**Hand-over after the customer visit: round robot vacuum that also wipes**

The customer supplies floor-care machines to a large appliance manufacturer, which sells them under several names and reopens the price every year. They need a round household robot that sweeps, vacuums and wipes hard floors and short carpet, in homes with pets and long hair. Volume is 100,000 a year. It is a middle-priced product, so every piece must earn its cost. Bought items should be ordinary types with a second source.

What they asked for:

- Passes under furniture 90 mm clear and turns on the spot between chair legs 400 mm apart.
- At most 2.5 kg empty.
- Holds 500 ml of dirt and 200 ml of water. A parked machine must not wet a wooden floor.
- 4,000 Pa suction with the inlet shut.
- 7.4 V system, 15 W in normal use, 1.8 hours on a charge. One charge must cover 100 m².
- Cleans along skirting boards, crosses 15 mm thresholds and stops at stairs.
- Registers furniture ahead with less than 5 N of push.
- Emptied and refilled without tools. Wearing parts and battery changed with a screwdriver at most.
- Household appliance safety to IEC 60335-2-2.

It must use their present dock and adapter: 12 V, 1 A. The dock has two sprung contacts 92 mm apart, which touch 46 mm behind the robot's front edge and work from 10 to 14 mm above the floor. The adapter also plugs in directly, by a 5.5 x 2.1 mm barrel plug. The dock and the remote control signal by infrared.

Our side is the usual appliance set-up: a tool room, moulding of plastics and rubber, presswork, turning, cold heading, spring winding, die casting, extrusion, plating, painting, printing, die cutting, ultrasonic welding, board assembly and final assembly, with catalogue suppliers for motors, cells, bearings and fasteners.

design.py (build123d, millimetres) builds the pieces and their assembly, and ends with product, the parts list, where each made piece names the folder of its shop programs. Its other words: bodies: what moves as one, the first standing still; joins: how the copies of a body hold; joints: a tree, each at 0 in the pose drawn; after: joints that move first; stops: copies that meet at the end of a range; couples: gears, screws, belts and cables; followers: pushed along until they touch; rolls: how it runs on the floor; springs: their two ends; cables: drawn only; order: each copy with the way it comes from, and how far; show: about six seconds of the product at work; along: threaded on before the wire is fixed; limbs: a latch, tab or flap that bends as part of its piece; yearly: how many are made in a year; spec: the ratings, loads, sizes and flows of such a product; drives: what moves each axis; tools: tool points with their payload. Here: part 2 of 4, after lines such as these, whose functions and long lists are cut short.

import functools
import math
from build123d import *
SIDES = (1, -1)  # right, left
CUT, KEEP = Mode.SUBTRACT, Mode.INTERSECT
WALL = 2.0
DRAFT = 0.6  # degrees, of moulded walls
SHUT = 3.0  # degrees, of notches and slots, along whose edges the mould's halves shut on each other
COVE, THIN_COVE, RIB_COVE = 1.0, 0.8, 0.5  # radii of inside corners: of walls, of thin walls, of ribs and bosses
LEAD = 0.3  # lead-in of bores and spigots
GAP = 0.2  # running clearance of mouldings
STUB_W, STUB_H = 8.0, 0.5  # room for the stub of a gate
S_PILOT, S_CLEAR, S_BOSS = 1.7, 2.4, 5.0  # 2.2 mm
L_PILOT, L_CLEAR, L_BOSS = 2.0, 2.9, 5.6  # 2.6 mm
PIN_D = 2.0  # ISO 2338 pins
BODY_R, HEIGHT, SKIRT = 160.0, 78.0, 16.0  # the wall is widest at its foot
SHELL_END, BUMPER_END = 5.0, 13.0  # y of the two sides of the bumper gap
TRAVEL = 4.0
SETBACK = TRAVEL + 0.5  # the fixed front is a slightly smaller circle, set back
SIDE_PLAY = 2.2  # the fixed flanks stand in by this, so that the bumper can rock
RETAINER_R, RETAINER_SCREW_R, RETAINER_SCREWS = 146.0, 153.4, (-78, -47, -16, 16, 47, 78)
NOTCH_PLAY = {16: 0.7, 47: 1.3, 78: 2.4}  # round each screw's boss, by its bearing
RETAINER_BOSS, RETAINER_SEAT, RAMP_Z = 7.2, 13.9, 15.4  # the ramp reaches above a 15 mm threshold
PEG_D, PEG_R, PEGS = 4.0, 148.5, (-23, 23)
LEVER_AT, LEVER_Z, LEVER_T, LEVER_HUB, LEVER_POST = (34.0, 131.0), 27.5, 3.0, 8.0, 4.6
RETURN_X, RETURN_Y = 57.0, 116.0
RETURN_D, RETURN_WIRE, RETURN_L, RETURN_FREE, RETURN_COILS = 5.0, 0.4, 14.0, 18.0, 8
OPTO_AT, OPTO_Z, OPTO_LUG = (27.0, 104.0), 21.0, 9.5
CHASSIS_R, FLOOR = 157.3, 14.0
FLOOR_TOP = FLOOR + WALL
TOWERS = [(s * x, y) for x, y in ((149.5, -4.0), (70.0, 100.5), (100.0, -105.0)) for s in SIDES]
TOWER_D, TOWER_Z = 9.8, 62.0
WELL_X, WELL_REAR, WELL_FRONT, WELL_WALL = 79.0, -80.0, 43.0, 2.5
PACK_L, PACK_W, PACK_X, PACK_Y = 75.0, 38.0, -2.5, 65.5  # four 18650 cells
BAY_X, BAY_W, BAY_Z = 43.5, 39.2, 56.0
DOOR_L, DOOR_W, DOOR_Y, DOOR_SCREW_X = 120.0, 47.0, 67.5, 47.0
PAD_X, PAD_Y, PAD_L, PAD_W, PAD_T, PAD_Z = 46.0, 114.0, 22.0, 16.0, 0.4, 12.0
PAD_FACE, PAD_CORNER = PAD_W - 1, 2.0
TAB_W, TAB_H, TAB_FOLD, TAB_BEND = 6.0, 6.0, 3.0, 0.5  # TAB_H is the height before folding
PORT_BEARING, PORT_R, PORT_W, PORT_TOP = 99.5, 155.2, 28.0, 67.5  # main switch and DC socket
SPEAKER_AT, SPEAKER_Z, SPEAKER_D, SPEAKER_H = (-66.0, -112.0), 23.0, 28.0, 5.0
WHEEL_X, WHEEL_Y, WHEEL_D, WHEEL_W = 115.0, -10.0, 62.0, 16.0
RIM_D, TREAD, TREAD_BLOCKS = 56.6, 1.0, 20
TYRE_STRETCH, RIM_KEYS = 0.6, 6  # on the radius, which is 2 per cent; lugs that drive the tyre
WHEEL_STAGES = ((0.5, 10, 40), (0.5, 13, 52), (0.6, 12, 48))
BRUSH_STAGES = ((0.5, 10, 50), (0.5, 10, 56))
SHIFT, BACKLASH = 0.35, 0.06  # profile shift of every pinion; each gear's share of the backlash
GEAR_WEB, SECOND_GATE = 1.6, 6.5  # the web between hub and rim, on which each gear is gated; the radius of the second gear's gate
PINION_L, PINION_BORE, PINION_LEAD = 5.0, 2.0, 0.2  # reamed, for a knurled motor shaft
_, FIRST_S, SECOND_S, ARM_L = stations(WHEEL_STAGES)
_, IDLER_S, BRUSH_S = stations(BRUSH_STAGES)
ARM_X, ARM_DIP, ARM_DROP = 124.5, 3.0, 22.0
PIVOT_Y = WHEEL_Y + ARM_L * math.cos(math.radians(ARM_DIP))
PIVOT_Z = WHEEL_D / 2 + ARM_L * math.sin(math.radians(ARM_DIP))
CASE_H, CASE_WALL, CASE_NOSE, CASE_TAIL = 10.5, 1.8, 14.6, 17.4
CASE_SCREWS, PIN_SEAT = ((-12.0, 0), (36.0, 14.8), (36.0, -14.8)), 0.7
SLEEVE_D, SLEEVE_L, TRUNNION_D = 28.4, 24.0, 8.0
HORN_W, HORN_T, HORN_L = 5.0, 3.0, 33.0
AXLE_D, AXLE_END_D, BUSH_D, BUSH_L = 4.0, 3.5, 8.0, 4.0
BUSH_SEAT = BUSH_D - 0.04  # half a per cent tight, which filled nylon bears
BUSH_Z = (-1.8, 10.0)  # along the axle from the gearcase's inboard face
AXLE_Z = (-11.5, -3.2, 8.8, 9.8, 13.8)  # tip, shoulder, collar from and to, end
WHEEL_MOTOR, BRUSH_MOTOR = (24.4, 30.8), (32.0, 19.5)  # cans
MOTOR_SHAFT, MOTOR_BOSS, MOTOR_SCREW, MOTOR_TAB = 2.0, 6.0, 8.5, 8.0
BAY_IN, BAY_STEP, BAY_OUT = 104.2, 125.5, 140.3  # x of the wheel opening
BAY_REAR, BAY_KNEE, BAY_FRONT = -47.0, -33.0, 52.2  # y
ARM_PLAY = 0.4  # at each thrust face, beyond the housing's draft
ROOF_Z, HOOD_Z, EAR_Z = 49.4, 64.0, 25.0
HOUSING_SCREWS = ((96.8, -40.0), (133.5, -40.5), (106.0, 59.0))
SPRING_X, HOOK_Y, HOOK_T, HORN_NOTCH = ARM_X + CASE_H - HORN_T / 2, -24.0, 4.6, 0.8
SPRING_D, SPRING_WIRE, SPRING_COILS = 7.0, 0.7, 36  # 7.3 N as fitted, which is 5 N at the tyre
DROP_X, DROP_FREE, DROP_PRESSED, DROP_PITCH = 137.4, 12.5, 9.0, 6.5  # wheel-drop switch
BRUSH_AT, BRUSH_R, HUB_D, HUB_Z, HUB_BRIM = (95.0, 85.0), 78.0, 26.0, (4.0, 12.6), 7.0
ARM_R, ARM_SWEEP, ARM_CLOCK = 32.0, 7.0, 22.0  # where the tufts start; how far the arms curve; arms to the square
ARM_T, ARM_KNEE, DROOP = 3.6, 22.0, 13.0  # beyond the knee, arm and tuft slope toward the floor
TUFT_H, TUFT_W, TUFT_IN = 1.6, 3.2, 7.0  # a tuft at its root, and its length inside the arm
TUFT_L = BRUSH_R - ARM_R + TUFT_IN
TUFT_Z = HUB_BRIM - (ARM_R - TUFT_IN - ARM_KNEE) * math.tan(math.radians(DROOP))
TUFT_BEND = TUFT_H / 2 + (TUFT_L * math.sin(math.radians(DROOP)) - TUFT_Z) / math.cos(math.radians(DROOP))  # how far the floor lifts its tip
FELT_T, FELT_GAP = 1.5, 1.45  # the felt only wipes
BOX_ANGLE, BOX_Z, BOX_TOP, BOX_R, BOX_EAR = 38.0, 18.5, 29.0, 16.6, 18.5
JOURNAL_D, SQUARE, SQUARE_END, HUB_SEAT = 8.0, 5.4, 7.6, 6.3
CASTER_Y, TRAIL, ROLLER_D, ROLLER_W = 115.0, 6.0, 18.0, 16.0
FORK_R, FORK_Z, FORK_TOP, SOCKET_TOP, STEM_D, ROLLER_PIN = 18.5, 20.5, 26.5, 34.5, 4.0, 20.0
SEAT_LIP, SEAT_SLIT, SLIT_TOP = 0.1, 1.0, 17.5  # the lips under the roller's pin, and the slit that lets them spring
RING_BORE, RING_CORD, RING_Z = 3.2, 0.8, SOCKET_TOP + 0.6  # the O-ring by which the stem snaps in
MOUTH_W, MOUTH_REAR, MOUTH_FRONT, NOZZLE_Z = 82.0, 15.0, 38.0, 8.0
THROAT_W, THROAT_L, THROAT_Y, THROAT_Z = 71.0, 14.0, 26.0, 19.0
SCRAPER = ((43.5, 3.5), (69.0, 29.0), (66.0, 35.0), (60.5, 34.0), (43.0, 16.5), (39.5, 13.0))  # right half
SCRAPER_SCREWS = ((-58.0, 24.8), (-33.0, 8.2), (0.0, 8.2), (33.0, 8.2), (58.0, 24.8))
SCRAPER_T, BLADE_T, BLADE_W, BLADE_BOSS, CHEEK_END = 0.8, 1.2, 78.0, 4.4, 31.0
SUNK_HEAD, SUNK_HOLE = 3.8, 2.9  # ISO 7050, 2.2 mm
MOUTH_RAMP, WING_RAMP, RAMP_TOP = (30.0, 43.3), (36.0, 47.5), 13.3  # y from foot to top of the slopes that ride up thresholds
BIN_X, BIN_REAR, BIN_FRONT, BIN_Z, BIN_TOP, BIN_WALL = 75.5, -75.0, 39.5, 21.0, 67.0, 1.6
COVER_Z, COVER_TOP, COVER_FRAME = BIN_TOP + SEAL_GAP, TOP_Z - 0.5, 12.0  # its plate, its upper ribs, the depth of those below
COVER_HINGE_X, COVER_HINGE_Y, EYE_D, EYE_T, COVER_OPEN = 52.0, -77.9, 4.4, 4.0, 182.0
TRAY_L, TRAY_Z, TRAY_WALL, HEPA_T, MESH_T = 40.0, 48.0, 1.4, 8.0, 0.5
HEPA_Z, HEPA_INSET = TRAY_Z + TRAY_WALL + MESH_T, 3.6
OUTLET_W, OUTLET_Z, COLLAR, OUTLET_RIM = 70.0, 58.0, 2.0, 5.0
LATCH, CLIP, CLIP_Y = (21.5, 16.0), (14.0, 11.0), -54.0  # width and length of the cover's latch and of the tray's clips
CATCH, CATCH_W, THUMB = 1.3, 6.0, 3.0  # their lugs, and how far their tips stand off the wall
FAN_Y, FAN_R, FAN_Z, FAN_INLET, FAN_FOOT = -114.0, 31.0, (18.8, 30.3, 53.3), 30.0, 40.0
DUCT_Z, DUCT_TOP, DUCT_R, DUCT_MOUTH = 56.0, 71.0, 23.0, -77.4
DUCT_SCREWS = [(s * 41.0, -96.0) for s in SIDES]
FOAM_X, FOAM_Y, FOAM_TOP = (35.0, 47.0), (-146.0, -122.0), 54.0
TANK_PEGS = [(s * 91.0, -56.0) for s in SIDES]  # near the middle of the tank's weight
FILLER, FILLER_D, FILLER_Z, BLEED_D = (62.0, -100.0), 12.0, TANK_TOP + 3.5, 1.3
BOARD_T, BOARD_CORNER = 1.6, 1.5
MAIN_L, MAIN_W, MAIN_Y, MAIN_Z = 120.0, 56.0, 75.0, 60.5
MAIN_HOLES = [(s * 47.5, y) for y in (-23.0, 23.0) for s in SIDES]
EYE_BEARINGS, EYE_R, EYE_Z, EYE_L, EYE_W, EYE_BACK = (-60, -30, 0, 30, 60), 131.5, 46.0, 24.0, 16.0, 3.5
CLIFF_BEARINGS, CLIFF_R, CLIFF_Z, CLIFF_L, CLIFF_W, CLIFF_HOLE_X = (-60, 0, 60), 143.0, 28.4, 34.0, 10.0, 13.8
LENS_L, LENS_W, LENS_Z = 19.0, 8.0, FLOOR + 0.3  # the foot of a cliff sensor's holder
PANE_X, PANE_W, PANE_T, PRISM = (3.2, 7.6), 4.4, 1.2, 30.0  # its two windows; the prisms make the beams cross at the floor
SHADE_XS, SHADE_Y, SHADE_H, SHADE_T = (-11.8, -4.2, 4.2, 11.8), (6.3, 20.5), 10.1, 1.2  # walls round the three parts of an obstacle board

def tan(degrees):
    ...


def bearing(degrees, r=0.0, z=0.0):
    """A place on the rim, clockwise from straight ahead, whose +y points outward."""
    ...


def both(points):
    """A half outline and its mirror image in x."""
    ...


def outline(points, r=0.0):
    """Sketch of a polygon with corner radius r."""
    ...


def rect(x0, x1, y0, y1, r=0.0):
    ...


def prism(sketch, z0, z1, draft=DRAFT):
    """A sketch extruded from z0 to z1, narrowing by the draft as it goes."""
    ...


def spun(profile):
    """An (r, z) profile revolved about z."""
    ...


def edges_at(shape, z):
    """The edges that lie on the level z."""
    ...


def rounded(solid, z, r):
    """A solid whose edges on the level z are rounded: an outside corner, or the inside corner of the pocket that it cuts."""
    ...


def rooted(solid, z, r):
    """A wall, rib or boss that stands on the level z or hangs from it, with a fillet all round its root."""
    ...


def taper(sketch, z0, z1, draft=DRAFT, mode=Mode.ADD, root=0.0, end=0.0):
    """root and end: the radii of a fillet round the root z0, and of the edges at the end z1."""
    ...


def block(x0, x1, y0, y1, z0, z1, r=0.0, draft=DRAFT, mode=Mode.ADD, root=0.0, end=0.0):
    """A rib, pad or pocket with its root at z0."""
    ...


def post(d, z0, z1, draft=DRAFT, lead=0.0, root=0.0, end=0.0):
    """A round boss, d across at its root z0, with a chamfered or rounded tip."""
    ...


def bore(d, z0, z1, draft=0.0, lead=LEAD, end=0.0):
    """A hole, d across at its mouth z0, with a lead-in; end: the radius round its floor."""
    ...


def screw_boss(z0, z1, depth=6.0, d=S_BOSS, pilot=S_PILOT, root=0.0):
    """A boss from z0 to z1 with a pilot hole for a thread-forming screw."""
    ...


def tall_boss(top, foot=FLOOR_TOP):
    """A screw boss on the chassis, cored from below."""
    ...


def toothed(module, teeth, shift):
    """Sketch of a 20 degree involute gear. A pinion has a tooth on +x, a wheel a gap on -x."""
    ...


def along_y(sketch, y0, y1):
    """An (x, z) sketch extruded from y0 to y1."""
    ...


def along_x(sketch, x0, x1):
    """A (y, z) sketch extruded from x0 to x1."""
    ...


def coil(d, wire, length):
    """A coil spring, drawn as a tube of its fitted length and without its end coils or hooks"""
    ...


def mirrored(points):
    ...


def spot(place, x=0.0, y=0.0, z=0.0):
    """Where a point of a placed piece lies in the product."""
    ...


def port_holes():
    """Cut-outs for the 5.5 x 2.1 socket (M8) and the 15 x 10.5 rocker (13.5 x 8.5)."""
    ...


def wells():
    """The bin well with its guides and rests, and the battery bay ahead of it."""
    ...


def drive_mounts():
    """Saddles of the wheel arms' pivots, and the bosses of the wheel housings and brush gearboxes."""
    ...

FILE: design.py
def bumper_mounts():
    """Lever posts, spring cradles, and the bosses of the bumper's switches and the cliff boards."""
    hub = LEVER_Z - LEVER_HUB / 2
    with BuildPart() as part:
        with Locations(*mirrored([LEVER_AT])):
            post(LEVER_POST + 1.8, FLOOR_TOP, hub, root=RIB_COVE)
            post(LEVER_POST, hub, hub + LEVER_HUB + GAP, lead=LEAD)
            bore(S_PILOT, hub + LEVER_HUB + GAP, FLOOR_TOP + 2)
        with Locations(*mirrored([(RETURN_X, RETURN_Y)])):
            block(-4.3, 4.3, -1.8, 2.2, FLOOR_TOP, LEVER_Z + 3.5)
            block(-RETURN_D / 2 - 0.1, RETURN_D / 2 + 0.1, 0, 4, LEVER_Z - RETURN_D / 2, LEVER_Z + 4, draft=-DRAFT, mode=CUT)
        with Locations(*mirrored([OPTO_AT])):
            block(-0.8, 0.8, -OPTO_LUG + 2, 5, FLOOR_TOP, OPTO_Z)
            block(-4.6, 4.6, 3.4, 5, FLOOR_TOP, OPTO_Z + WALL)  # a fork clocks the switch
            block(-3.05, 3.05, 2, 6, OPTO_Z, OPTO_Z + WALL, draft=-3, mode=CUT)
            with Locations((0, -OPTO_LUG)):
                screw_boss(FLOOR_TOP, OPTO_Z, 5)
        with Locations(*[bearing(a, CLIFF_R) * Pos(s * CLIFF_HOLE_X, 0) for a in CLIFF_BEARINGS for s in SIDES]):
            screw_boss(FLOOR_TOP, CLIFF_Z, d=S_BOSS - 0.4)
    return part.part


def rear_mounts():
    """Seats of the blower, its foam and the speaker, the bracket of switch and socket, and floor ribs."""
    (x0, x1), (y0, y1), w = FOAM_X, FOAM_Y, PORT_W / 2
    with BuildPart() as part:
        for at, d, top in (((0, FAN_Y), FAN_FOOT + 6, FLOOR_TOP + 9), (SPEAKER_AT, SPEAKER_D - 4, SPEAKER_Z - 1.1)):
            with Locations(at):
                post(d + 3.6, FLOOR_TOP, top, root=THIN_COVE)
                bore(d + 0.2, top, FLOOR_TOP, DRAFT, end=THIN_COVE)
        with Locations(SPEAKER_AT):
            block(-3, 3, 5, 20, FLOOR_TOP + 1, SPEAKER_Z, draft=-DRAFT, mode=CUT)
        taper(outline([(x0 - 3, y1), (x1, y1), (x1, y0 + 2), (x1 + 2.2, y0 + 2), (x1 + 2.2, y1 + 2.2), (x0 - 3, y1 + 2.2)], THIN_COVE), FLOOR_TOP, FOAM_TOP, root=COVE)
        with Locations(bearing(PORT_BEARING)):
            taper(outline([(-w, PORT_R - 7), (-w + 2, PORT_R - 7), (-w + 2, PORT_R - 2.2), (w - 2, PORT_R - 2.2), (w - 2, PORT_R - 7), (w, PORT_R - 7), (w, PORT_R + 0.2), (-w, PORT_R + 0.2)], THIN_COVE), FLOOR_TOP, PORT_TOP, root=THIN_COVE)
        add(port_holes(), mode=CUT)
        for s in SIDES:
            block(*sorted((s * (WELL_X + 1), s * 136)), -66.7, -65.3, FLOOR_TOP, FLOOR_TOP + 5, root=RIB_COVE)
            block(s * 28 - 0.7, s * 28 + 0.7, FAN_Y - 3, WELL_REAR - 1, FLOOR_TOP, FLOOR_TOP + 5, root=RIB_COVE)
            block(s * 14 - 0.7, s * 14 + 0.7, PACK_Y + BAY_W / 2 + 1, CASTER_Y - 14.8, FLOOR_TOP, FORK_Z + 3)
    return part.part


def floor_openings():
    """All that passes straight through the floor."""
    wheel = [(BAY_IN, BAY_REAR), (BAY_STEP, BAY_REAR), (BAY_STEP, BAY_KNEE), (BAY_OUT, BAY_KNEE), (BAY_OUT, PIVOT_Y - 7), (BAY_OUT - 2.5, PIVOT_Y - 7), (BAY_OUT - 2.5, PIVOT_Y + 1),
             (ARM_X - 1, PIVOT_Y + 1), (ARM_X - 1, PIVOT_Y - 9), (BAY_IN + 1.5, PIVOT_Y - 9), (BAY_IN, PIVOT_Y - 13)]
    with BuildSketch() as sketch:
        add([outline([(s * x, y) for x, y in wheel], 1) for s in SIDES])
        add(throat(2.3))
        with Locations((0, DOOR_Y)):
            RectangleRounded(DOOR_L + 2 * GAP, DOOR_W + 2 * GAP, 4 + GAP)
        with Locations((0, DOOR_Y - DOOR_W / 2)):  # room for the stub of the door's gate
            Rectangle(STUB_W, 2 * STUB_H)
        with Locations(*[bearing(a, CLIFF_R) for a in CLIFF_BEARINGS]):
            RectangleRounded(LENS_L + GAP, LENS_W + GAP, 1.6)
        for a in RETAINER_SCREWS:  # notches for the bumper's bosses
            with Locations(Pos(0, -TRAVEL / 2) * Pos(spot(bearing(a, RETAINER_SCREW_R)))):
                SlotCenterToCenter(TRAVEL, RETAINER_BOSS + 2 * NOTCH_PLAY[abs(a)], rotation=90)
                with Locations(bearing(a, 5)):
                    Rectangle(RETAINER_BOSS + 2 * NOTCH_PLAY[abs(a)] + 3.6, 10)
        with Locations(*[Pos(0, -TRAVEL / 2) * Pos(spot(bearing(a, PEG_R))) for a in PEGS]):  # these slots end the bumper's travel
            SlotCenterToCenter(TRAVEL - 3 * GAP + 0.05, PEG_D + 3 * GAP, rotation=90)
    return sketch.sketch


def make_chassis():
    with BuildPart() as chassis:
        with BuildSketch(Plane.XY.offset(FLOOR)):
            Circle(CHASSIS_R)
            add(rect(-200, 200, -200, SHELL_END), mode=KEEP)
            with Locations((0, SIDE_PLAY + GAP - SETBACK)):
                Circle(CHASSIS_R - SIDE_PLAY)
        extrude(amount=WALL)
        chamfer(chassis.faces().sort_by(Axis.Z)[0].edges(), 1.2)
        with BuildSketch(mode=Mode.PRIVATE) as rim:  # locates the shell
            Circle(CHASSIS_R)
            Circle(CHASSIS_R - 1.6, mode=CUT)
            add(rect(-200, 200, -200, -42), mode=KEEP)
        taper(rim.sketch, FLOOR_TOP, SKIRT + 6)
        fillet(edges_at(chassis, FLOOR_TOP).filter_by(GeomType.CIRCLE).filter_by(lambda edge: abs(edge.radius - CHASSIS_R + 1.6) < 0.01), THIN_COVE)
        with Locations(*mirrored([BRUSH_AT])):  # dishes round the brush hubs
            add(spun([(0, FLOOR_TOP), (22.5, FLOOR_TOP), (17, FLOOR_TOP + 1.6), (0, FLOOR_TOP + 1.6)]))
            add(spun([(0, FLOOR), (22, FLOOR), (16.5, FLOOR + 1.6), (0, FLOOR + 1.6)]), mode=CUT)
            bore(JOURNAL_D + 4.4, FLOOR_TOP + 1.6, FLOOR, lead=0)
        with Locations((0, CASTER_Y)):  # caster well and socket
            post(2 * FORK_R + 6, FLOOR_TOP, FORK_Z + 5, root=COVE)
            post(12.4, FORK_Z + 5, FORK_TOP + WALL, root=RIB_COVE)
            post(STEM_D + 4.2, FORK_TOP + WALL, SOCKET_TOP)
            bore(2 * FORK_R + 2, FLOOR, FORK_Z + 3, DRAFT, 0.6, THIN_COVE)
            bore(8.6, FORK_Z + 3, FORK_TOP, DRAFT)
            bore(STEM_D + GAP, FORK_TOP, SOCKET_TOP)
        with Locations(*mirrored([(PAD_X, PAD_Y)])):  # plinths of the charging pads
            block(-PAD_L / 2 - 3, PAD_L / 2 + 3, -PAD_W / 2 - 3.5, PAD_W / 2 + 3.5, FLOOR, PAD_Z, 4, 25)
            block(-6.3, 6.3, -PAD_W / 2 - 1.8, PAD_W / 2 + 1.8, FLOOR_TOP, FLOOR, 1.5, 0, CUT)
            with Locations(*[(0, s * (PAD_W / 2 + 0.7)) for s in SIDES]):
                block(-TAB_W / 2 - 0.1, TAB_W / 2 + 0.1, -0.6, 0.6, PAD_Z, FLOOR, draft=0, mode=CUT)
        with Locations(*TANK_PEGS):  # grommet seats
            post(15.6, FLOOR_TOP, FLOOR_TOP + 1.5, 0, root=RIB_COVE)
            bore(12, FLOOR, FLOOR_TOP)
            bore(8, FLOOR_TOP, FLOOR_TOP + 1.5, lead=0)
        with Locations(FILLER):  # a cup over the tank's filler
            post(FILLER_D + 20, FLOOR_TOP, FILLER_Z + 3.4 + WALL, root=COVE, end=COVE + WALL)
            bore(FILLER_D + 16, FLOOR, FILLER_Z + 3.4, DRAFT, end=COVE)
        with Locations(*TOWERS):  # the shell's screws go up these
            post(TOWER_D, FLOOR_TOP, TOWER_Z, root=THIN_COVE)
            bore(TOWER_D - 3.2, FLOOR, TOWER_Z - WALL, DRAFT)
            bore(L_CLEAR, TOWER_Z - WALL, TOWER_Z, lead=0)
        with Locations(*SCRAPER_SCREWS):
            post(S_BOSS, FLOOR_TOP, BIN_Z, root=RIB_COVE)
            bore(S_PILOT, FLOOR, BIN_Z - 1.1)
        # bosses of the obstacle boards, each with a key, of the main board and of the duct
        for bearings, root in (([a for a in EYE_BEARINGS if a], FLOOR_TOP), ([0], FORK_Z + 5)):
            with Locations(*[bearing(a, EYE_R) for a in bearings]):
                block(-1.4, 1.4, -EYE_BACK - 1.7, -2.4, root, EYE_Z)
                block(-1, 1, -EYE_BACK - 1.3, -EYE_BACK - 0.1, EYE_Z, EYE_Z + BOARD_T, draft=0)
                tall_boss(EYE_Z, root)
        for places, top in (([(x, MAIN_Y + y) for x, y in MAIN_HOLES if y > 0], MAIN_Z), (DUCT_SCREWS, DUCT_Z)):
            with Locations(*places):
                tall_boss(top)
        taper(floor_openings(), FLOOR, FLOOR_TOP + 1.6, 0, CUT)
        add([wells(), drive_mounts(), bumper_mounts(), rear_mounts()])
    return chassis.part


def make_battery_door():
    with BuildPart() as door:
        with BuildSketch():
            RectangleRounded(DOOR_L, DOOR_W, 4)
            with Locations(*[(s * DOOR_SCREW_X, 0) for s in SIDES]):
                Circle(S_CLEAR / 2, mode=CUT)
            with Locations((0, DOOR_W / 2)):  # nail notch
                SlotOverall(14, 3, mode=CUT)
        extrude(amount=WALL)
        for s in SIDES:  # ribs that centre the pack
            block(PACK_X + s * (PACK_L / 2 + 1.1) - 0.9, PACK_X + s * (PACK_L / 2 + 1.1) + 0.9, -16, 12, WALL, WALL + 6, root=RIB_COVE)
    return door.part


def make_charging_pad(folded=True):
    inner, high = PAD_W / 2 + TAB_BEND, WALL + 2 * PAD_T if folded else 3 * TAB_H
    with BuildPart() as pad:
        with BuildSketch(Plane.YZ):  # two tabs pass the plinth and are folded down on it
            add(rect(-inner - PAD_T, inner + PAD_T, 0, high, TAB_BEND + PAD_T))
            add(rect(-inner, inner, PAD_T, high - PAD_T, TAB_BEND), mode=CUT)
            add(rect(TAB_FOLD - PAD_W / 2, PAD_W / 2 - TAB_FOLD, high / 2, high + 1), mode=CUT)
            add(rect(-PAD_W, PAD_W, 0, TAB_H), mode=KEEP)
        extrude(amount=TAB_W / 2, both=True)
        with BuildSketch():
            RectangleRounded(PAD_L, PAD_FACE, PAD_CORNER)
        extrude(amount=PAD_T)
    return pad.part


def make_cliff_holder():  # opaque, so that no light passes from the emitter's cell to the receiver's
    with BuildPart() as holder:
        block(-LENS_L / 2, LENS_L / 2, -LENS_W / 2, LENS_W / 2, FLOOR_TOP, LENS_Z, 1.5, 0)
        block(-LENS_L / 2 - 0.8, LENS_L / 2 + 0.8, -LENS_W / 2 - 0.8, LENS_W / 2 + 0.8, CLIFF_Z, FLOOR_TOP, 2.3)
        for s in SIDES:
            block(*sorted((s * 0.7, s * (LENS_L / 2 - 1.1))), -LENS_W / 2 + 1.1, LENS_W / 2 - 1.1, CLIFF_Z, LENS_Z + PANE_T, 0.8, mode=CUT)
            block(*sorted(s * x for x in PANE_X), -PANE_W / 2, PANE_W / 2, LENS_Z, LENS_Z + PANE_T, 0.5, 0, CUT)
    return holder.part


def make_cliff_lens():  # a prism in each window turns its beam toward the other's
    (near, far), seat = PANE_X, LENS_Z + PANE_T
    edge, low = far + 0.5, seat + 0.5
    high = low + (edge - near) * tan(PRISM)
    with BuildPart() as lens:
        block(near - 0.6, edge, -PANE_W / 2 - 0.45, PANE_W / 2 + 0.45, seat, high, 0.8)
        add(along_y(outline([(near, high), (edge + 0.5, low - 0.5 * tan(PRISM)), (edge + 0.5, high)]), -PANE_W, PANE_W), mode=CUT)
        block(near + 0.05, far - 0.05, 0.05 - PANE_W / 2, PANE_W / 2 - 0.05, seat, LENS_Z, 0.5, 0)
    return lens.part


def make_sensor_shade():
    (rear, front), half, boss = SHADE_Y, SHADE_XS[-1] + 0.8, S_BOSS + 2.2
    with BuildPart() as shade:
        taper(outline(both([(boss / 2 + 0.2, -boss / 2 - 0.2), (boss / 2 + 0.2, rear), (half, rear), (half, front)]), 0.5), SHADE_H, SHADE_H + SHADE_T, 0)
        with Locations(*[(x, 0) for x in SHADE_XS]):
            block(-0.7, 0.7, rear + 0.4, front - 0.4, SHADE_H, -BOARD_T)
        block(-half, half, 0, EYE_W - EYE_BACK + 0.1, 0, -BOARD_T, draft=0, mode=CUT)  # the board's edge clocks it
        post(boss, SHADE_H, 0)
        bore(S_BOSS - 0.3, SHADE_H + SHADE_T, SHADE_T, DRAFT)
        bore(S_CLEAR, SHADE_T, 0, lead=0)
    return shade.part


# ---------------------------------------------------------------- wheel modules

def arm_place(side):
    """A gearcase's place: origin on the pivot, +x toward the axle, +z outboard."""
    dip = math.radians(ARM_DIP)
    return Location(Plane((side * ARM_X, PIVOT_Y, PIVOT_Z), x_dir=(0, -math.cos(dip), -math.sin(dip)), z_dir=(side, 0, 0)))


def case_outline(inset=0.0):
    """The gearcase seen along its shafts: two arcs and their tangents."""
    a, b = CASE_NOSE - inset, CASE_TAIL - inset
    sin = (b - a) / ARM_L
    cos = math.sqrt(1 - sin * sin)
    with BuildSketch() as sketch:
        with BuildLine():
            ThreePointArc((-a * sin, a * cos), (-a, 0), (-a * sin, -a * cos))
            ThreePointArc((ARM_L - b * sin, -b * cos), (ARM_L + b, 0), (ARM_L - b * sin, b * cos))
            for s in SIDES:
                Line((-a * sin, s * a * cos), (ARM_L - b * sin, s * b * cos))
        make_face()
    return sketch.sketch


def motor_seat(z0, z1):
    """Holes for a can motor's boss and its two M2 screws, 17 apart."""
    bore(MOTOR_BOSS + 0.1, z0, z1)
    with Locations(*[(0, s * MOTOR_SCREW) for s in SIDES]):
        bore(2.2, z0, z1, lead=0)


@functools.cache
def make_right_gearcase():
    with BuildPart() as case:
        taper(case_outline(), CASE_H, 0)
        taper(case_outline(CASE_WALL), CASE_H, WALL, mode=CUT, end=THIN_COVE)
        with Locations(*CASE_SCREWS):
            post(S_BOSS - 0.4, 0.5, CASE_H)
            bore(S_PILOT, CASE_H, CASE_H - 6)
        # motor sleeve, which is the inboard pivot, with two shoulder ribs
        post(SLEEVE_D + 0.4, 0, -SLEEVE_L, lead=LEAD, root=THIN_COVE)
        sleeve = spun([(0, 0), (SLEEVE_D / 2 + 0.2, 0), (SLEEVE_D / 2 + 0.2 - WALL * tan(DRAFT), -WALL), (0, -WALL)])
        add(prism(rect(-SLEEVE_D, 4, -SLEEVE_D, SLEEVE_D), 0, -WALL, 0).cut(sleeve), mode=CUT)  # no fillet at the nose, where the sleeve is flush with the case
        for s in SIDES:
            block(-1.2, 1.2, *sorted((s * 13, s * (SLEEVE_D / 2 + 1.3))), CASE_H, BAY_IN + (ROOF_Z - FLOOR_TOP) * tan(DRAFT) + ARM_PLAY - ARM_X)
        bore(WHEEL_MOTOR[0] + 0.8, -SLEEVE_L, 0, DRAFT, end=THIN_COVE)
        motor_seat(0, WALL)
        with Locations((FIRST_S, 0), (SECOND_S, 0)):  # seats of the gear pins
            post(5, WALL, WALL + 0.3, 0)
            bore(PIN_D + 0.03, WALL + 0.3, PIN_SEAT, lead=0.2)
        with Locations((ARM_L, 0)):
            post(BUSH_D + 4, 0, BUSH_Z[0] - 1.1, 0, root=THIN_COVE)
            bore(BUSH_SEAT, WALL, BUSH_Z[0])
            bore(AXLE_D + 1, BUSH_Z[0], BUSH_Z[0] - 2, lead=0)
        # horn for the spring; at the end of the swing it presses the drop switch
        w, notch = HORN_W / 2, HORN_L - 1
        taper(outline([(-w, 1.5 - CASE_NOSE), (-w, 1.2 - notch), (HORN_NOTCH - w, -notch), (-w, -notch - 1.2), (-w, -HORN_L - 2.5), (w, -HORN_L - 2.5), (w, 1.5 - CASE_NOSE)]), CASE_H, CASE_H - HORN_T, 0)
    return case.part


def make_left_gearcase():
    with BuildPart() as case:
        add(mirror(make_right_gearcase(), about=Plane.XZ, mode=Mode.PRIVATE))
    return case.part

def make_gearcase_cover():
    top, shoulder = CASE_H + WALL, BAY_OUT - (PIVOT_Z + TRUNNION_D - FLOOR_TOP) * tan(DRAFT) - ARM_PLAY - ARM_X
    with BuildPart() as cover:
        with BuildSketch(Plane.XY.offset(CASE_H)):
            add(case_outline())
            with Locations(*CASE_SCREWS):
                Circle(S_BOSS / 2 - 0.2)
                Circle(S_CLEAR / 2, mode=CUT)
        extrude(amount=WALL)
        post(TRUNNION_D + 3, top, shoulder, 0)
        post(TRUNNION_D, shoulder, shoulder + 3, 0, LEAD)
        bore(TRUNNION_D - 3, CASE_H, shoulder + 1.4, DRAFT, 0)
        with Locations((FIRST_S, 0), (SECOND_S, 0)):
            post(5, top, top + 1.4, 0)
            bore(PIN_D + 0.05, CASE_H, top + 0.3)
        with Locations((SECOND_S, 0)):  # room for the stub of the second gear's gate
            add(spun([(SECOND_GATE + r, CASE_H + z) for r, z in ((-1.5, 0), (1.5, 0), (1.2, 0.4), (-1.2, 0.4))]), mode=CUT)
        with Locations((ARM_L, 0)):
            post(BUSH_D + 4, top, BUSH_Z[1] + BUSH_L + 1.1, 0)
            bore(BUSH_SEAT, CASE_H, BUSH_Z[1] + BUSH_L)
    return cover.part


def make_pinion():  # on all four motors
    module, teeth, _ = WHEEL_STAGES[0]
    with BuildPart() as pinion:
        taper(toothed(module, teeth, SHIFT), 0, PINION_L, 0)
        bore(PINION_BORE, 0, PINION_L, lead=PINION_LEAD)
    return pinion.part


def gear_wheel(stage, z0, z1, hub):
    """A moulded wheel between z0 and z1, thinned to a web between its rim and a hub."""
    module, _, teeth = stage
    taper(toothed(module, teeth, -SHIFT), z0, z1, 0)
    rim, dish = module * (teeth / 2 - 1.25 - SHIFT) - 1.5, (z1 - z0 - GEAR_WEB) / 2
    for face, way in ((z0, 1), (z1, -1)):
        add(spun([(hub, face), (rim, face), (rim - 0.2, face + way * dish), (hub + 0.2, face + way * dish)]), mode=CUT)


def cluster(stage, wheel, next_stage, pinion):
    """A wheel and the next stage's pinion in one, running on a pin; wheel and pinion are their spans in z."""
    module, teeth, _ = next_stage
    with BuildPart() as gear:
        gear_wheel(stage, *wheel, module * (teeth / 2 + 1 + SHIFT) + 0.3)
        taper(toothed(module, teeth, SHIFT), *pinion, 0)
        ends = sorted((*wheel, *pinion))
        bore(PIN_D + 0.1, ends[0], ends[-1], lead=0.2)
    return gear.part


def make_first_gear():
    return cluster(WHEEL_STAGES[0], (WALL + 0.4, 5.8), WHEEL_STAGES[1], (5.8, CASE_H - GAP))


def make_second_gear():
    return cluster(WHEEL_STAGES[1], (7.1, CASE_H - GAP), WHEEL_STAGES[2], (WALL + 0.4, 7.1))


def make_axle_gear():
    with BuildPart() as gear:
        gear_wheel(WHEEL_STAGES[2], WALL + 0.4, 6.7, 4)
        post(7.6, 6.7, AXLE_Z[2], 0)
        bore(AXLE_D - 0.1, AXLE_Z[2], WALL + 0.4)
    return gear.part


def axle_profile():
    tip, shoulder, collar, face, end = AXLE_Z
    a, b = AXLE_END_D / 2, AXLE_D / 2 - 0.02
    return [(0, tip), (a - LEAD, tip), (a, tip + LEAD), (a, shoulder), (b, shoulder + 0.5), (b, collar), (2.9, collar), (2.9, face), (b, face), (b, end - LEAD), (b - LEAD, end), (0, end)]


def make_axle():  # the knurls under the gear and the hub are rolled, and drawn plain
    with BuildPart() as axle:
        with BuildSketch(Plane.XZ):
            Polygon(*axle_profile(), align=None)
        revolve(axis=Axis.Z)
    return axle.part


def rim_keys():
    """Lugs round the middle of the rim, which lie in pockets of the tyre."""
    return [Rot(0, 0, k * 360 / RIM_KEYS) * prism(rect(RIM_D / 2 - 1, RIM_D / 2 + 0.5, -4, 4), 0, s * 1.5, 3) for k in range(RIM_KEYS) for s in SIDES]


def make_wheel_hub():  # z = 0 is the wheel's middle, +z is outboard
    half, rim, shoulder = WHEEL_W / 2, RIM_D / 2, ARM_X + AXLE_Z[1] - WHEEL_X
    with BuildPart() as hub:
        for s in SIDES:
            post(RIM_D, 0, s * half)
        bore(RIM_D - 4, half, 1, DRAFT, 0, COVE)
        bore(RIM_D - 4, -half, -1, DRAFT, 0, COVE)
        add(rim_keys())
        post(8, 1, shoulder, root=THIN_COVE)
        post(8, -1, -half + 0.5, root=THIN_COVE)
        add(rooted(spun([(6.8, 1), (8.6, 1), (8.5, half), (6.9, half)]), 1, THIN_COVE))  # labyrinth round the bearing boss
        with PolarLocations(0, 6):
            block(3.5, rim - 1.5, -0.7, 0.7, -1, -half + 2, root=RIB_COVE)
        bore(AXLE_END_D - 0.05, shoulder, -1)
        bore(AXLE_END_D + 0.8, -half + 0.5, -1, DRAFT, 0)
    return hub.part


def make_tyre():  # moulded alone, stripped from its core, and stretched onto the rim
    half, rim, top = WHEEL_W / 2, RIM_D / 2 - TYRE_STRETCH, WHEEL_D / 2
    lean, pitch = half * tan(DRAFT), 360 / TREAD_BLOCKS
    with BuildPart() as tyre:
        add(spun([(rim, 0), (rim - lean, -half), (top - TREAD, -half), (top - TREAD, half), (rim - lean, half)]))
        lugs = []  # a cross rib, then three blocks side by side
        for start, angle, z0, z1 in ((-0.1, 0.2, -half, half), *[(0.22, 0.56, z - 1.9, z + 1.9) for z in (-5.4, 0, 5.4)]):
            section = Face(Wire.make_polygon([(top - TREAD - 0.5, 0, z0), (top - TREAD, 0, z0), (top, 0, z0 + 0.4), (top, 0, z1 - 0.4), (top - TREAD, 0, z1), (top - TREAD - 0.5, 0, z1)]))
            lugs.append(Solid.revolve(section.rotate(Axis.Z, start * pitch), angle * pitch, Axis.Z))
        with PolarLocations(0, TREAD_BLOCKS):
            add(lugs)
        add(rim_keys(), mode=CUT)
    return tyre.part


def hood(inset):
    """The wheel housing as one solid; with an inset of one wall, its room."""
    x0, x1, x2 = BAY_IN - WALL + inset, BAY_STEP + WALL - inset, BAY_OUT + WALL - inset
    rear, knee, front, top = BAY_REAR - WALL + inset, BAY_KNEE - WALL + inset, BAY_FRONT + WALL - inset, HOOD_Z + WALL - inset
    with BuildSketch() as side:
        Polygon((rear - 1, FLOOR_TOP - 40), (front, FLOOR_TOP - 40), (front, ROOF_Z - 18.5 - 1.3 * inset), (WHEEL_Y + 28 - inset / 2, top), (rear - 1, top), align=None)
        fillet(side.vertices().group_by(Axis.Y)[-1].sort_by(Axis.X)[0], 28 - inset)
        fillet(side.vertices().group_by(Axis.Y)[-1].sort_by(Axis.X)[-1], 20 - inset)
    roof = ROOF_Z + WALL - inset
    high = (prism(rect(x0, x1, rear, front - 12, 4 - inset), FLOOR_TOP, top + 1) & along_x(side.sketch, 0, 200)).solid()
    low = prism(rect(x0, x2, knee, front, 4 - inset), FLOOR_TOP, roof)
    crown = high.faces().filter_by(lambda face: abs(face.normal_at().X) < 1e-6 and face.normal_at().Z > 0.1)
    high = high.fillet(WALL + COVE - inset, [edge for face in crown for edge in face.edges() if edge.bounding_box().size.X < 5])
    if inset:
        return high.fuse(rounded(low, roof, COVE))
    housing = high.fuse(low).solid()
    seams = housing.edges().filter_by(lambda edge: all(solid.distance_to(edge.position_at(0.5)) < 1e-4 for solid in (high, low)))
    return housing.fillet(COVE, seams.filter_by_position(Axis.X, x1 - 1, x1).filter_by_position(Axis.Z, FLOOR_TOP + 1, roof + 1))


def hook_window():
    """The room under the beak of the spring's hook, and the window in the roof that frees it."""
    return prism(rect(SPRING_X - 2.5, SPRING_X + 2.5, HOOK_Y - 7.5, HOOK_Y - HOOK_T + 1), ROOF_Z, PIVOT_Z + HORN_L + 0.5, SHUT)


def pivot_slots():
    """The slots by which the housing drops over the arm's two pivots."""
    slots, lean = [], math.radians(SHUT)
    room = prism(rect(BAY_IN - WALL - 2.5, BAY_OUT + WALL + 2.5, BAY_REAR, 2 * BAY_FRONT), FLOOR_TOP, ROOF_Z, SHUT)
    for x0, x1, d in ((0, BAY_IN + 1.5, SLEEVE_D), (BAY_OUT - 1.5, BODY_R, TRUNNION_D)):
        r, foot = d / 2 + 0.15, FLOOR_TOP - PIVOT_Z
        y, z = r * math.cos(lean), r * math.sin(lean)
        with BuildSketch() as slot:
            with Locations((PIVOT_Y, PIVOT_Z)):
                Circle(r)
                add(outline(both([(y + (z - foot) * tan(SHUT), foot), (y, z)])))
        slots.append(along_x(slot.sketch, x0, x1) & room)
    return slots


def drop_switch(side):
    """The drop switch's place: flat on the housing behind the horn, which presses its lever as the wheel hangs."""
    swing, z = ARM_DIP + ARM_DROP, ROOF_Z + WALL + 2.9
    tip = 5.3 + 10.8 * math.sin(math.radians(DROP_FREE - DROP_PRESSED)) + 0.15
    horn = PIVOT_Y - (z + 1.6 - PIVOT_Z) * tan(swing) - HORN_W / 2 / math.cos(math.radians(swing))
    return Pos(side * DROP_X, horn - tip, z) * Rot(0, 90 + side * 90, 0)


@functools.cache
def make_right_wheel_housing():
    roof, swing = ROOF_Z + WALL, ARM_DIP + ARM_DROP
    stop = PIVOT_Y - (roof - PIVOT_Z) * tan(swing) - HORN_W / 2 / math.cos(math.radians(swing))
    with BuildPart() as housing:
        add(hood(0))
        with Locations(*HOUSING_SCREWS):
            post(L_BOSS + 4, FLOOR_TOP, EAR_Z + WALL)
        for x, y, u, v in ((97.5, -40, 5.5, 0), (132, -38, 0, 4), (106, 56.5, 0, -3.5)):  # webs to the ears
            block(*sorted((x - 2 * (not u), x + (u or 2))), *sorted((y - 2 * (not v), y + (v or 2))), FLOOR_TOP, EAR_Z + 1)
        add(hood(WALL), mode=CUT)
        with Locations(*HOUSING_SCREWS):
            bore(L_BOSS + 0.6, FLOOR_TOP, EAR_Z, DRAFT)
            bore(L_CLEAR, EAR_Z, EAR_Z + WALL, lead=0)
        add(pivot_slots(), mode=CUT)
        block(BAY_STEP + 3, ARM_X + CASE_H + 1, WHEEL_Y - 2, WHEEL_Y + 2, ROOF_Z, WHEEL_D / 2 + CASE_TAIL, draft=0)  # the arm's upper stop
        block(SPRING_X - 2.2, SPRING_X + 2.2, stop, PIVOT_Y + 3, ROOF_Z - 1, roof, draft=0, mode=CUT)  # the slot's end is the lower stop
        top = PIVOT_Z + HORN_L + 3.5
        add(along_x(outline([(HOOK_Y - HOOK_T, roof), (HOOK_Y + 5, roof), (HOOK_Y + 0.1, top - 9), (HOOK_Y - 0.1, top), (HOOK_Y - 6.5, top), (HOOK_Y - 6.5, top - 3), (HOOK_Y - HOOK_T, top - 3)]), SPRING_X - 3, SPRING_X + 3)
            & prism(rect(SPRING_X - 1.5, SPRING_X + 1.5, -60, 0), roof, top))
        add(hook_window(), mode=CUT)
        with Locations(*[spot(drop_switch(1), s * DROP_PITCH / 2)[:2] for s in SIDES]):
            post(1.85, roof, roof + 5.5, 0, LEAD)
    return housing.part


def make_left_wheel_housing():
    with BuildPart() as housing:
        add(mirror(make_right_wheel_housing(), about=Plane.YZ, mode=Mode.PRIVATE))
    return housing.part


def spring_ends(side):
    """Where the wheel spring's hooks bear: in the notch on the horn's far side, and behind the housing's post."""
    _, y, z = spot(arm_place(1), HORN_NOTCH - HORN_W / 2, 1 - HORN_L)
    return (side * SPRING_X, y, z), (side * SPRING_X, HOOK_Y - HOOK_T, z)


def make_wheel_spring():
    return coil(SPRING_D, SPRING_WIRE, math.dist(*spring_ends(1)))


# ---------------------------------------------------------------- side brushes

def box_outline(inset=0.0):
    """The brush gearbox from above: three round chambers that run into each other."""
    with BuildSketch() as sketch:
        for x, r in ((0, BOX_R), (IDLER_S, BOX_R - 1.4), (BRUSH_S, BOX_R)):
            with Locations((x, 0)):
                Circle(r - inset)
    return sketch.sketch


def box_ears_outline():
    with BuildSketch() as sketch:
        with Locations((IDLER_S, 0)):
            SlotCenterToCenter(2 * BOX_EAR, L_BOSS + 1.4, rotation=90)
        with Locations(*[(IDLER_S, s * BOX_EAR) for s in SIDES]):
            Circle(L_CLEAR / 2, mode=CUT)
    return sketch.sketch


def make_brush_case():
    floor = BOX_Z + WALL
    with BuildPart() as case:
        taper(box_ears_outline(), BOX_TOP, BOX_TOP - WALL, 0)
        taper(box_outline(), BOX_TOP, BOX_Z)
        taper(box_outline(1.7), BOX_TOP, floor, mode=CUT)
        with Locations((IDLER_S, 0)):
            post(5, floor, floor + 0.4, 0)
            bore(PIN_D + 0.03, floor + 0.4, BOX_Z + 0.45, lead=0.2)
        with Locations((BRUSH_S, 0)):  # plain bearing of the brush shaft
            post(JOURNAL_D + 4, BOX_Z, HUB_Z[1] + FELT_GAP, lead=LEAD)
            post(JOURNAL_D + 3, floor, floor + 0.4, 0)
            bore(JOURNAL_D + 0.3, floor + 0.4, HUB_Z[1] + FELT_GAP, DRAFT)
    return case.part


def make_brush_cover():
    top = BOX_TOP + WALL
    with BuildPart() as cover:
        taper(box_outline(), BOX_TOP, top, 0)
        taper(box_ears_outline(), BOX_TOP, top, 0)
        with BuildSketch(Plane.XY.offset(BOX_TOP)):  # spigots that locate it in the case
            for x, way in ((0, -1), (BRUSH_S, 1)):
                with Locations((x + way * (BOX_R - 2.7), 0)):
                    Rectangle(1.2, 5)
        extrude(amount=-1.5)
        motor_seat(top, BOX_TOP)
        with Locations((IDLER_S, 0)):
            bore(PIN_D + 0.05, BOX_TOP, top)
        with Locations((BRUSH_S, 0)):
            post(8, top, top + 2.4, 0)
            bore(4.2, BOX_TOP, top + 1)
    return cover.part


def make_brush_idler():
    return cluster(BRUSH_STAGES[0], (25.4, BOX_TOP - 0.4), BRUSH_STAGES[1], (BOX_Z + WALL + 0.5, 25.4))


def make_brush_gear():  # with the brush's shaft
    foot = BOX_Z + WALL + 0.5
    with BuildPart() as gear:
        gear_wheel(BRUSH_STAGES[1], foot, 24.8, 5.5)
        post(6, 24.8, BOX_TOP - GAP)
        post(4, BOX_TOP - GAP, BOX_TOP + 2.6, 0, LEAD)
        post(JOURNAL_D, foot, HUB_Z[1])
        block(-SQUARE / 2, SQUARE / 2, -SQUARE / 2, SQUARE / 2, HUB_Z[1], SQUARE_END, 0.6)
        bore(L_PILOT, SQUARE_END, 26, DRAFT)
    return gear.part


def tuft_places(side):
    """Each tuft's root in a brush, with +x along the bristles."""
    return [Rot(0, 0, side * (ARM_CLOCK + 120 * k)) * Pos(ARM_R - TUFT_IN, 0, TUFT_Z) * Rot(0, DROOP, 0) for k in range(3)]


def make_tuft(bend=TUFT_BEND):  # straight in the mould, bent by the floor as it sits; a bundle of bristles drawn as one blade
    free = TUFT_L - TUFT_IN
    with BuildSketch() as side:
        with BuildLine():
            for z in (-TUFT_H / 2, TUFT_H / 2):
                Line((0, z), (TUFT_IN, z))
                Bezier((TUFT_IN, z), (TUFT_IN + free / 3, z), (TUFT_L - free / 3, z + bend / 2), (TUFT_L, z + bend)) if bend else Line((TUFT_IN, z), (TUFT_L, z))
            Line((0, -TUFT_H / 2), (0, TUFT_H / 2))
            Line((TUFT_L, bend - TUFT_H / 2), (TUFT_L, bend + TUFT_H / 2))
        make_face()
    with BuildPart() as tuft:
        taper(outline([(y, x) for x, y in both([(TUFT_W / 2, 0), (TUFT_W / 2, TUFT_IN + 2), (TUFT_W / 2 + 1, TUFT_L)])]), -TUFT_H, bend + TUFT_H, 0)
        add(along_y(side.sketch, -TUFT_W, TUFT_W), mode=KEEP)
        for y in (-1.3, 0, 1.3):  # the bristles part toward their tips
            taper(outline([(TUFT_IN + 8, 0.55 * y), (TUFT_L + 1, y - 0.15), (TUFT_L + 1, y + 0.15)]), -TUFT_H, bend + TUFT_H, 0, CUT)
    return tuft.part


def under_arms(rise):
    """All that lies less than rise above the middle of a brush's arms."""
    knee = HUB_BRIM + rise
    return spun([(0, knee), (ARM_KNEE, knee), (2 * BRUSH_R, knee - (2 * BRUSH_R - ARM_KNEE) * tan(DROOP)), (2 * BRUSH_R, -BRUSH_R), (0, -BRUSH_R)])


def side_brush(side, tufted):  # of TPU, so that the arms give way at walls and rug edges
    low, high = HUB_Z
    with BuildSketch() as arm:  # it leaves the hub ahead of its tuft and curves back
        with BuildLine():
            for s in SIDES:
                Bezier((HUB_D / 2 - 5, side * ARM_SWEEP + s * 2.4), (HUB_D / 2 + 4, side * ARM_SWEEP / 2 + s * 2.6), (HUB_D / 2 + 7, s * 2.8), (ARM_R - TUFT_IN - 1, s * 2.8))
                Line((ARM_R - TUFT_IN - 1, s * 2.8), (ARM_R, s * 2.8))
            Line((ARM_R, -2.8), (ARM_R, 2.8))
            Line((HUB_D / 2 - 5, side * ARM_SWEEP - 2.4), (HUB_D / 2 - 5, side * ARM_SWEEP + 2.4))
        make_face()
    with BuildPart() as brush:
        with BuildSketch(Plane.XZ):
            with BuildLine():
                Polyline((HUB_D / 2, HUB_BRIM), (HUB_D / 2 - 0.1, high), (0, high), (0, low), (4, low))
                RadiusArc((4, low), (HUB_D / 2, HUB_BRIM), -18)
            make_face()
        revolve(axis=Axis.Z)
        with PolarLocations(0, 3, side * ARM_CLOCK):
            add((prism(arm.sketch, 0, high, 0) & under_arms(ARM_T / 2)).cut(under_arms(-ARM_T / 2)))
        add(spun([(6.2, high), (HUB_D / 2 - 2, high), (HUB_D / 2 - 2.2, low + 4.2), (6.4, low + 3)]), mode=CUT)
        block(-SQUARE / 2 - 0.1, SQUARE / 2 + 0.1, -SQUARE / 2 - 0.1, SQUARE / 2 + 0.1, high, SQUARE_END, 0.6, mode=CUT)
        bore(5.3, low, HUB_SEAT, lead=0)
        bore(L_CLEAR, HUB_SEAT, SQUARE_END, lead=0)
        if tufted:
            with Locations(*tuft_places(side)):
                add(make_tuft(0), mode=CUT)
    return brush.part


def make_right_brush(tufted=True):
    return side_brush(1, tufted)


def make_left_brush(tufted=True):
    return side_brush(-1, tufted)


def ring(outside, inside, thickness):
    """A washer cut from sheet."""
    with BuildPart() as washer:
        with BuildSketch():
            Circle(outside / 2)
            Circle(inside / 2, mode=CUT)
        extrude(amount=thickness)
    return washer.part


def make_felt_washer():
    return ring(JOURNAL_D + 5, JOURNAL_D, FELT_T)


# ---------------------------------------------------------------- caster

def roller_seats():
    """Blind keyhole slots in the fork's cheeks: the roller's pin snaps in from below."""
    r = PIN_D / 2
    with BuildSketch() as keyhole:
        with Locations((-TRAIL, ROLLER_D / 2)):
            Circle(r + 0.02)
            add(outline(both([(r + 0.4, -ROLLER_D / 2), (r + 0.3, -2.4), (r - SEAT_LIP, -0.9), (r - SEAT_LIP, 0)])))
    return along_x(keyhole.sketch, -ROLLER_PIN / 2 - GAP, ROLLER_PIN / 2 + GAP)


def seat_slits():
    """A slit up each cheek, through the middle of its seat, so that the two halves spring apart."""
    slit = outline(both([(SEAT_SLIT / 2 + SLIT_TOP * tan(DRAFT), 0), (SEAT_SLIT / 2, SLIT_TOP)]), 0.4)
    return along_x(Pos(-TRAIL, 0) * slit, -ROLLER_PIN / 2 - WALL, ROLLER_PIN / 2 + WALL)


def make_caster_fork():
    cheek = ROLLER_W / 2 + 0.3
    with BuildPart() as fork:
        post(2 * FORK_R, FORK_Z + WALL, FLOOR - 2, lead=0.8)
        bore(2 * FORK_R - 4, FLOOR - 2, FORK_Z, DRAFT, 0)
        post(8.2, FORK_Z + WALL, FORK_TOP, lead=LEAD)
        with BuildSketch(mode=Mode.PRIVATE) as side:  # the cheeks are skids that lift the roller onto a step
            add(outline([(-TRAIL - 2, 3.4), (0.5, 3.4), (13, FLOOR - 2), (13.4, FORK_Z), (-13.4, FORK_Z), (-13.2, FLOOR - 2)]))
            fillet(side.vertices().group_by(Axis.Y)[0], 3)
        for s in SIDES:
            add(along_x(side.sketch, -20, 20) & prism(rect(*sorted((s * (cheek - 0.1), s * (cheek + 3.3))), -20, 20), FORK_Z, 0))
        add(roller_seats(), mode=CUT)
        add(seat_slits(), mode=CUT)
        bore(STEM_D - 0.1, FORK_Z, FORK_TOP)
    return fork.part


def make_caster_roller():
    half, r = ROLLER_W / 2, ROLLER_D / 2
    with BuildPart() as roller:
        with BuildSketch(Plane.XZ):
            with BuildLine():
                ThreePointArc((r - 2, -half), (r, 0), (r - 2, half))
                Polyline((r - 2, half), (0, half), (0, -half), (r - 2, -half))
            make_face()
        revolve(axis=Axis.Z)
        for s in SIDES:
            add(spun([(2.8, s * half), (r - 3.3, s * half), (r - 3.5, s), (3, s)]), mode=CUT)
        bore(PIN_D + 0.15, half, -half)
    return roller.part


def stem_profile(grooved=True):
    r, low, high = STEM_D / 2, RING_Z - 0.75 * RING_CORD, RING_Z + 0.75 * RING_CORD
    groove = [(r, low), (RING_BORE / 2, low), (RING_BORE / 2, high), (r, high)] if grooved else []
    return [(0, FORK_Z - 1.1), (2.6, FORK_Z - 1.1), (2.9, FORK_Z - 0.8), (2.9, FORK_Z), (r, FORK_Z), *groove, (r, high + 1.6), (r - 0.5, high + 2.4), (0, high + 2.4)]


def make_caster_stem():  # the knurl in the fork is rolled, and drawn plain
    with BuildPart() as stem:
        with BuildSketch(Plane.XZ):
            Polygon(*stem_profile(), align=None)
        revolve(axis=Axis.Z)
    return stem.part


# ---------------------------------------------------------------- nozzle and scraper

def throat(margin):
    return rect(-THROAT_W / 2 - margin, THROAT_W / 2 + margin, THROAT_Y - THROAT_L / 2 - margin, THROAT_Y + THROAT_L / 2 + margin, 2 + margin)


def funnel(margin):
    """The way from the mouth up to the throat, grown by margin."""
    mouth = rect(-MOUTH_W / 2 + 2 - margin, MOUTH_W / 2 - 2 + margin, MOUTH_REAR - margin, MOUTH_FRONT + margin, 2 + margin)
    return Solid.make_loft([mouth.face().outer_wire().moved(Pos(0, 0, NOZZLE_Z)), throat(margin + 0.05).face().outer_wire().moved(Pos(0, 0, FLOOR))], ruled=True)


def nozzle_ramps(rise=0.0):
    """What lies under the slopes ahead of the mouth and of the plate's two wings, raised by rise."""
    slope = lambda span, foot: outline([(span[0], foot + rise), (2 * span[1] - span[0], 2 * RAMP_TOP - foot + rise), (2 * span[1] - span[0], 0), (span[0], 0)])
    return [along_x(slope(MOUTH_RAMP, NOZZLE_Z), -MOUTH_W / 2 - 3, MOUTH_W / 2 + 3), *[along_x(slope(WING_RAMP, NOZZLE_Z - SCRAPER_T), s * 55, s * 75) for s in SIDES]]


def make_nozzle():
    inner, outer, side, cored = 61.0, 70.4, MOUTH_W / 2 + 1.5, NOZZLE_Z + 2.4
    pad = both([(44.2, 2.4), (outer, 28.8), (outer, WING_RAMP[1]), (inner, WING_RAMP[1]), (inner - 2, 34.4), (45, 20.4), (side, 20.4), (side, MOUTH_RAMP[1])])
    with BuildPart() as nozzle:
        taper(outline(pad, 1), FLOOR, NOZZLE_Z)
        for s in SIDES:  # a nose covers the edge of each wing of the plate
            block(*sorted((s * inner, s * (outer - 0.2))), WING_RAMP[0] - 0.7, WING_RAMP[0] + 3, NOZZLE_Z, NOZZLE_Z - SCRAPER_T, draft=0)
        with BuildSketch(mode=Mode.PRIVATE) as core:  # cored from above
            add(outline(pad))
            offset(amount=-1.6, kind=Kind.INTERSECTION)
        add(rounded(prism(core.sketch, FLOOR, cored), cored, THIN_COVE).cut(*nozzle_ramps(2.2)), mode=CUT)
        add(rooted(split(funnel(1.8), Plane.XY.offset(cored), mode=Mode.PRIVATE).solid(), cored, THIN_COVE))
        add(nozzle_ramps(), mode=CUT)
        taper(throat(1.85), FLOOR, THROAT_Z)
        with Locations(*SCRAPER_SCREWS):
            post(S_BOSS + 0.4, NOZZLE_Z + 1, FLOOR)
            bore(S_CLEAR, FLOOR, NOZZLE_Z)
        add(funnel(0), mode=CUT)
        taper(throat(0.05), FLOOR, THROAT_Z, mode=CUT)
        block(-BLADE_W / 2 - GAP, BLADE_W / 2 + GAP, SCRAPER[0][1] + 0.3, CHEEK_END + 3, NOZZLE_Z, NOZZLE_Z + 1, draft=0, mode=CUT)  # seat of the lip
        with Locations(*SCRAPER_SCREWS[1:-1]):  # the plate is clamped on these, through the lip
            post(BLADE_BOSS, NOZZLE_Z + 1, NOZZLE_Z, 0)
            bore(S_CLEAR, NOZZLE_Z, NOZZLE_Z + 1, lead=0)
    return nozzle.part


def make_scraper_lip():
    rear, front = SCRAPER[0][1] + 0.5, SCRAPER[-1][1] + 0.3
    with BuildPart() as lip:
        with BuildSketch(Plane.YZ):
            Polygon((rear, NOZZLE_Z), (front, NOZZLE_Z), (front + 0.3, 0), (front + 1.1, 0), (front + 1.6, NOZZLE_Z + BLADE_T), (rear, NOZZLE_Z + BLADE_T), align=None)
        extrude(amount=BLADE_W / 2, both=True)
        cheek = outline([(front + 0.7, 0.4), (front + 1.4, 0.4), (CHEEK_END, NOZZLE_Z + 0.4), (CHEEK_END, NOZZLE_Z + BLADE_T), (front + 0.7, NOZZLE_Z + BLADE_T)])
        for s in SIDES:  # cheeks close the sides of the mouth
            add(along_x(cheek, s * BLADE_W / 2, s * (BLADE_W / 2 - BLADE_T)))
        with Locations(*SCRAPER_SCREWS[1:-1]):
            bore(BLADE_BOSS + GAP, NOZZLE_Z, NOZZLE_Z + BLADE_T, lead=0)
    return lip.part


def make_scraper_plate():
    with BuildPart() as plate:
        with BuildSketch():
            add(outline(both(SCRAPER), 2))
        extrude(amount=SCRAPER_T)
        with Locations(*SCRAPER_SCREWS):
            bore(SUNK_HOLE, 0, SCRAPER_T, lead=(SUNK_HEAD - SUNK_HOLE) / 2)
    return plate.part


def make_nozzle_gasket():
    with BuildPart() as gasket:
        with BuildSketch():
            RectangleRounded(THROAT_W + 7, THROAT_L + 7, 4)
            RectangleRounded(THROAT_W - 1, THROAT_L - 1, 2, mode=CUT)
        extrude(amount=3)
    return gasket.part


# ---------------------------------------------------------------- dust bin

def bin_outline(margin):
    """The bin at its rim, grown by margin."""
    grow = (BIN_TOP - BIN_Z) * tan(DRAFT) + margin
    return rect(-BIN_X - grow, BIN_X + grow, BIN_REAR - grow, BIN_FRONT + grow, 5 + grow)


def bin_skin():
    return rounded(prism(bin_outline(0), BIN_TOP, BIN_Z), BIN_Z, THIN_COVE + BIN_WALL)


def outlet_notch(margin, reach):
    """The outlet in the rear wall, grown by margin, as far as y = reach."""
    return prism(rect(-OUTLET_W / 2 - margin, OUTLET_W / 2 + margin, BIN_REAR - 5, reach), OUTLET_Z - margin, BIN_TOP + 1, -SHUT)


RIM_X = BIN_X + (BIN_TOP - BIN_Z) * tan(DRAFT)
RIM_REAR, RIM_FRONT = BIN_REAR - (RIM_X - BIN_X), BIN_FRONT + (RIM_X - BIN_X)
TRAY_X, TRAY_REAR = RIM_X - BIN_WALL - GAP, RIM_REAR + BIN_WALL + GAP
TRAY_AT = Pos(0, TRAY_REAR + TRAY_L / 2, HEPA_Z)  # the tray's origin, in the middle of its mesh
# a latch's place is where its arm begins, on the outside of the bin's rim, with +x outward
LATCH_AT = Pos(0, RIM_FRONT, COVER_Z) * Rot(0, 0, 90)
CLIPS_AT = [Pos(s * RIM_X, CLIP_Y, BIN_TOP - WALL) * Rot(0, 0, 90 - s * 90) for s in SIDES]
# the bin's magnet lies against the drafted face of a pocket outside the front wall, open at the rim
BIN_MAGNET_X, BIN_MAGNET_Y, BIN_MAGNET_DEEP = 30.0, RIM_FRONT + 0.2, 3.5
BIN_MAGNET_AT = Pos(BIN_MAGNET_X, BIN_MAGNET_Y + BIN_MAGNET_DEEP * tan(DRAFT), BIN_TOP - BIN_MAGNET_DEEP) * Rot(DRAFT - 90, 0, 0)


def latch_slot(length):
    """The slot in a latch that takes the bin's lug."""
    return prism(rect(0.25, 4, -CATCH_W / 2 - 0.3, CATCH_W / 2 + 0.3), -length - 0.05, COVER_TOP - COVER_Z, -SHUT)


def latch_room(width, length, x):
    """The drafted room of a latch, from x outward."""
    return prism(rect(x, 8, -width / 2, width / 2), WALL, -length - 4.5, SHUT)


def latch(width, length):
    """A loop that hangs outside the bin's wall and catches under a lug; its tip stands off for the thumb."""
    tip = -length - 4.5
    side = outline([(-2.5, WALL), (-2.5, 0), (GAP, 0), (0.35, -length - 1), (THUMB - 1.2, tip), (THUMB, tip), (THUMB - 0.05, tip + 0.8), (1.85, -length - 0.5), (1.65, WALL)])
    return (along_y(side, -width, width) & latch_room(width, length, -4)).cut(latch_slot(length))


def latch_lug(length, top):
    return prism(rect(-1, CATCH, -CATCH_W / 2, CATCH_W / 2), top, -length)


def cover_hinge_holes(play=-0.03):
    return [Solid.make_cylinder((PIN_D + play) / 2, 100, Plane((s * (COVER_HINGE_X - 8), COVER_HINGE_Y, BIN_TOP), z_dir=(s, 0, 0))) for s in SIDES]


def hinge_eyes(arm, start, parting):
    """An eye of the cover's hinge on each side, from x = start outward. arm: what ties it to its piece, as (y, z) from the axis."""
    with BuildSketch() as side:
        with Locations((COVER_HINGE_Y, BIN_TOP)):
            Circle(EYE_D / 2)
            add(outline(arm))
    rooms = [prism(rect(*sorted((s * start, s * (start + EYE_T))), -100, 0), parting, parting + way * 20) for s in SIDES for way in SIDES]
    return [along_x(side.sketch, -100, 100) & room for room in rooms]


def clip_notches():
    """Where the tray's clips cross the bin's rim."""
    return [place * prism(rect(-3, CATCH + 1, -CLIP[0] / 2 - 0.1, CLIP[0] / 2 + 0.1), 0, WALL + 1, -SHUT) for place in CLIPS_AT]
